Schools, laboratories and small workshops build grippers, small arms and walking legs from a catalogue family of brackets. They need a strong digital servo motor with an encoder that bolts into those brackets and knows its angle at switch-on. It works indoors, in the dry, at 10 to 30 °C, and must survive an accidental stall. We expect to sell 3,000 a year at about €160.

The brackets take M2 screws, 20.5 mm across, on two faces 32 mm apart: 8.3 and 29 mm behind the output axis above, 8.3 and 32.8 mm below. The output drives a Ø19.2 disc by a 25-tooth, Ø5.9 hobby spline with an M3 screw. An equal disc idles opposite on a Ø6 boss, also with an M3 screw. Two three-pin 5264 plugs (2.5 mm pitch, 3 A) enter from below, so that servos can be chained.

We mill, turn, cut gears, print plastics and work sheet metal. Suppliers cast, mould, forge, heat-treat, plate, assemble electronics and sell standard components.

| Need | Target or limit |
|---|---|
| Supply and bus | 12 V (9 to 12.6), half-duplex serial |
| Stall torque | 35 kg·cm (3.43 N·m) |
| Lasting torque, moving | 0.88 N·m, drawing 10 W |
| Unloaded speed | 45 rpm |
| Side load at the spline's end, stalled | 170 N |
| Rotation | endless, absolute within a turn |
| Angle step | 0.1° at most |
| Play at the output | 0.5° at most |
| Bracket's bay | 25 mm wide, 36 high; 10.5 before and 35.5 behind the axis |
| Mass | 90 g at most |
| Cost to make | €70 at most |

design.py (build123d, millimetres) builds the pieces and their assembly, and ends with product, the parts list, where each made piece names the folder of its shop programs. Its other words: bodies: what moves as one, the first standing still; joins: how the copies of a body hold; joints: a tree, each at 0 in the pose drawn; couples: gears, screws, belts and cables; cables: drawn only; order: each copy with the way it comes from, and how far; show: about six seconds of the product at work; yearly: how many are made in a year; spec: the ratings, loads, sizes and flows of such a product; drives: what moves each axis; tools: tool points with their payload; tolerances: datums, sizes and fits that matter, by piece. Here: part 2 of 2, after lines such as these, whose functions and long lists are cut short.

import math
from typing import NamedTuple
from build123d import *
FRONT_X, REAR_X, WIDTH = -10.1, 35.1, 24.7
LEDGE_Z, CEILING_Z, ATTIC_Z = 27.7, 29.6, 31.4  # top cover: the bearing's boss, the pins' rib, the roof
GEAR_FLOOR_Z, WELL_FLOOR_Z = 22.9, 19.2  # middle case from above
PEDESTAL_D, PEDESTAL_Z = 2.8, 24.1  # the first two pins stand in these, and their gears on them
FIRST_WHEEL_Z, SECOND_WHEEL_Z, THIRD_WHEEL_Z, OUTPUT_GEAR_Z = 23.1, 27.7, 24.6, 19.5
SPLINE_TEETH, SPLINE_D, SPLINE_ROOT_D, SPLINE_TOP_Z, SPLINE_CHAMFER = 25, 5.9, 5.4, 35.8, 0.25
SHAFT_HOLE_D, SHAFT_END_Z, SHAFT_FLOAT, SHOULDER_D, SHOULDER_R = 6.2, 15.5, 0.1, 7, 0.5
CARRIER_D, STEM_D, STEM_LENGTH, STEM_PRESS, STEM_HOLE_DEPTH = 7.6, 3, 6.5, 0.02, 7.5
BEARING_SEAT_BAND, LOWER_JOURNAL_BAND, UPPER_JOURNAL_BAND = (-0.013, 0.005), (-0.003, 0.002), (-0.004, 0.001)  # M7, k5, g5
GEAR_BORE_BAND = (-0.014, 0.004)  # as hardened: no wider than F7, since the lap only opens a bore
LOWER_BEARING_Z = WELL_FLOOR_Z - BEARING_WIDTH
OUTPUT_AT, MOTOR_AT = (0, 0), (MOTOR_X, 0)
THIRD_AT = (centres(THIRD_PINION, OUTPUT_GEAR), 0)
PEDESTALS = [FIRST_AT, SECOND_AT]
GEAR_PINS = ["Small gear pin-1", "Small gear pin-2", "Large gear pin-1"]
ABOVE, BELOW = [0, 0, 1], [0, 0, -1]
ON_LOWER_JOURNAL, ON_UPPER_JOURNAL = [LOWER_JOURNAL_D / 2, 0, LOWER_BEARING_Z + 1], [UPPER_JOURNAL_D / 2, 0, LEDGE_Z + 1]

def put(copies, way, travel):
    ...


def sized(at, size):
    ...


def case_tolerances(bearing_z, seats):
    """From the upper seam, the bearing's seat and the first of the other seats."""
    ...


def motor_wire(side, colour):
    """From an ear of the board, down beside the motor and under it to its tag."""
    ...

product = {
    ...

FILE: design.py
    # Rails: 12 V (9 to 12.6), 2.8 A stalled, comes in by either bus socket (3 A) and goes on by the other, with ground and the half-duplex bus;
    #        each socket's 12 V pin has its own fuse, F1 or F2 (2.5 A, time-lag);
    #        3.3 V, 15 mA, from the regulator U3, feeds the controller U1, the angle sensor U2 and the shunt's amplifier U4.
    #        The suppressor D1 holds the rail under 18 V at the motor's full current, and the bulk capacitor C11 damps it when a live lead is plugged in.
    #        Above 14 V the controller shorts the motor through the bridge, so that a lowered load heats the winding and doesn't feed the rail.
    # Motor: bridge Q1 to Q4, gate drivers U5 and U6, shunt R9; a red and a black wire (24 AWG) run from the board's ears to its tags.
    # Overload: the controller reads the shunt in every pulse, and caps the current at 2.8 A, or where the output reaches 3.43 N m. It releases the torque after 2 s above 2 A (the winding has then risen 35 K),
    #        when the winding's heat, summed from the current, passes 120 C, or when the thermistor R8 beside the motor's can reads 50 C.
    #        While there is power, it shorts the released motor through the bridge, so that an arm sinks slowly.
    # Encoder: U2 lies on the board under the magnet, and is read over I2C. A divider reads the supply.
    # There is no brake, fan or stop input: an emergency stop cuts the supply of the whole bus.
    "cables": [motor_wire(1, "red"), motor_wire(-1, "black")],
    # Each gear's bore is lapped once its wheel is on, and gears and pins are greased as they go in, in no step of their own
    # The motor's wires are soldered into the loose board, red in the square pad, and to the motor's open tags before the bottom cover goes on
    "order": [
        {"group": "top", "steps": [{"put": ["Top cover-1"]}, put(["Upper bearing outer ring-1", "Upper bearing inner ring-1"], BELOW, 10)]},
        {"group": "motor", "steps": [{"put": ["Motor-1", "Motor shaft-1"]}, put(["Motor pinion-1"], ABOVE, 5)]},
        {"group": "first gear", "steps": [{"put": ["First pinion-1"]}, put(["First wheel-1"], BELOW, 8)]},
        {"group": "second gear", "steps": [{"put": ["Second pinion-1"]}, put(["Second wheel-1"], ABOVE, 5)]},
        {"group": "third gear", "steps": [{"put": ["Third pinion-1"]}, put(["Third wheel-1"], ABOVE, 8)]},
        {"group": "magnet", "steps": [{"put": ["Magnet carrier-1"]}, put(["Magnet-1"], BELOW, 5)]},
        {"group": "board", "steps": [{"put": ["Control board-1"]}, put(["Bus fuse-1", "Bus fuse-2"], BELOW, 6), put(["Bus socket-1"], BELOW, 6), put(["Bus socket-2"], BELOW, 6)]},
        {"group": "core", "steps": [
            {"put": ["Middle case-1"]},
            put(GEAR_PINS, ABOVE, 14),
            put(["Lower bearing outer ring-1", "Lower bearing inner ring-1"], ABOVE, 18),
            put(["@motor"], BELOW, 18),
            put(["Pan screw-1", "Pan screw-2"], ABOVE, 16),
            put(["Output shaft-1"], ABOVE, 18),
            put(["@magnet"], BELOW, 24),
            put(["@board"], BELOW, 14),
            put(["Pan screw-3", "Pan screw-4"], BELOW, 14)]},
        {"put": ["Bottom cover-1"]},
        put(["Insulating film-1"], ABOVE, 16),
        put(["@core"], ABOVE, 16),
        put(["@first gear"], ABOVE, 18),  # the loose gears go in last, when the case is turned over no more
        put(["@third gear"], ABOVE, 18),
        put(["@second gear"], ABOVE, 18),
        put(["@top"], ABOVE, 14),
        put(["Case screw-1", "Case screw-2", "Case screw-3", "Case screw-4"], ABOVE, 30),
    ],
    "show": [
        {"move": {"output": 90}, "seconds": 1},
        {"move": {"output": -90}, "seconds": 1.5},
        {"move": {"output": 360}, "seconds": 2, "steady": True},
        {"move": {"output": 0}, "seconds": 2.2},
    ],
    "tolerances": {
        "Middle case": case_tolerances(LOWER_BEARING_Z, [*[[*at, PEDESTAL_Z - 1] for at in PEDESTALS], [*THIRD_AT, WELL_FLOOR_Z - 1], [*MOTOR_AT, GEAR_FLOOR_Z - 1]]),
        "Top cover": case_tolerances(LEDGE_Z, [[*at, CEILING_Z + 1] for at in (*PEDESTALS, THIRD_AT)]),
        "Output shaft": {"datums": [ON_LOWER_JOURNAL, [SHOULDER_D, 0, OUTPUT_GEAR_Z]],
                         "features": [sized(ON_LOWER_JOURNAL, LOWER_JOURNAL_BAND), sized(ON_UPPER_JOURNAL, UPPER_JOURNAL_BAND)]},
        **{f"{stage} pinion": {"features": [sized([0, 0, 1], GEAR_BORE_BAND)]} for stage in ("First", "Second", "Third")},
        "Motor pinion": {"features": [sized([0, 0, 1], "JS7")]},
        "Magnet carrier": {"features": [sized([(STEM_D + STEM_PRESS) / 2, 0, STEM_LENGTH], "js7")]},
    },
    "spec": {"size": [REAR_X - FRONT_X, WIDTH, SPLINE_TOP_Z], "grams": 79, "volts": 12, "watts": 10,  # at the lasting load; 34 W stalled
             "mates": [["Output shaft-1", "M3"], ["Bottom cover-1", "M3"], ["Top cover-1", "M2"], ["Bottom cover-1", "M2"]],
             "loads": [{"joint": "output", "newton_metres": 3.43},
                       {"on": "Output shaft-1", "newtons": 170, "way": [0, 1, 0], "at": [0, 0, SPLINE_TOP_Z]}]},  # the link on a horn of 20, stalled
}
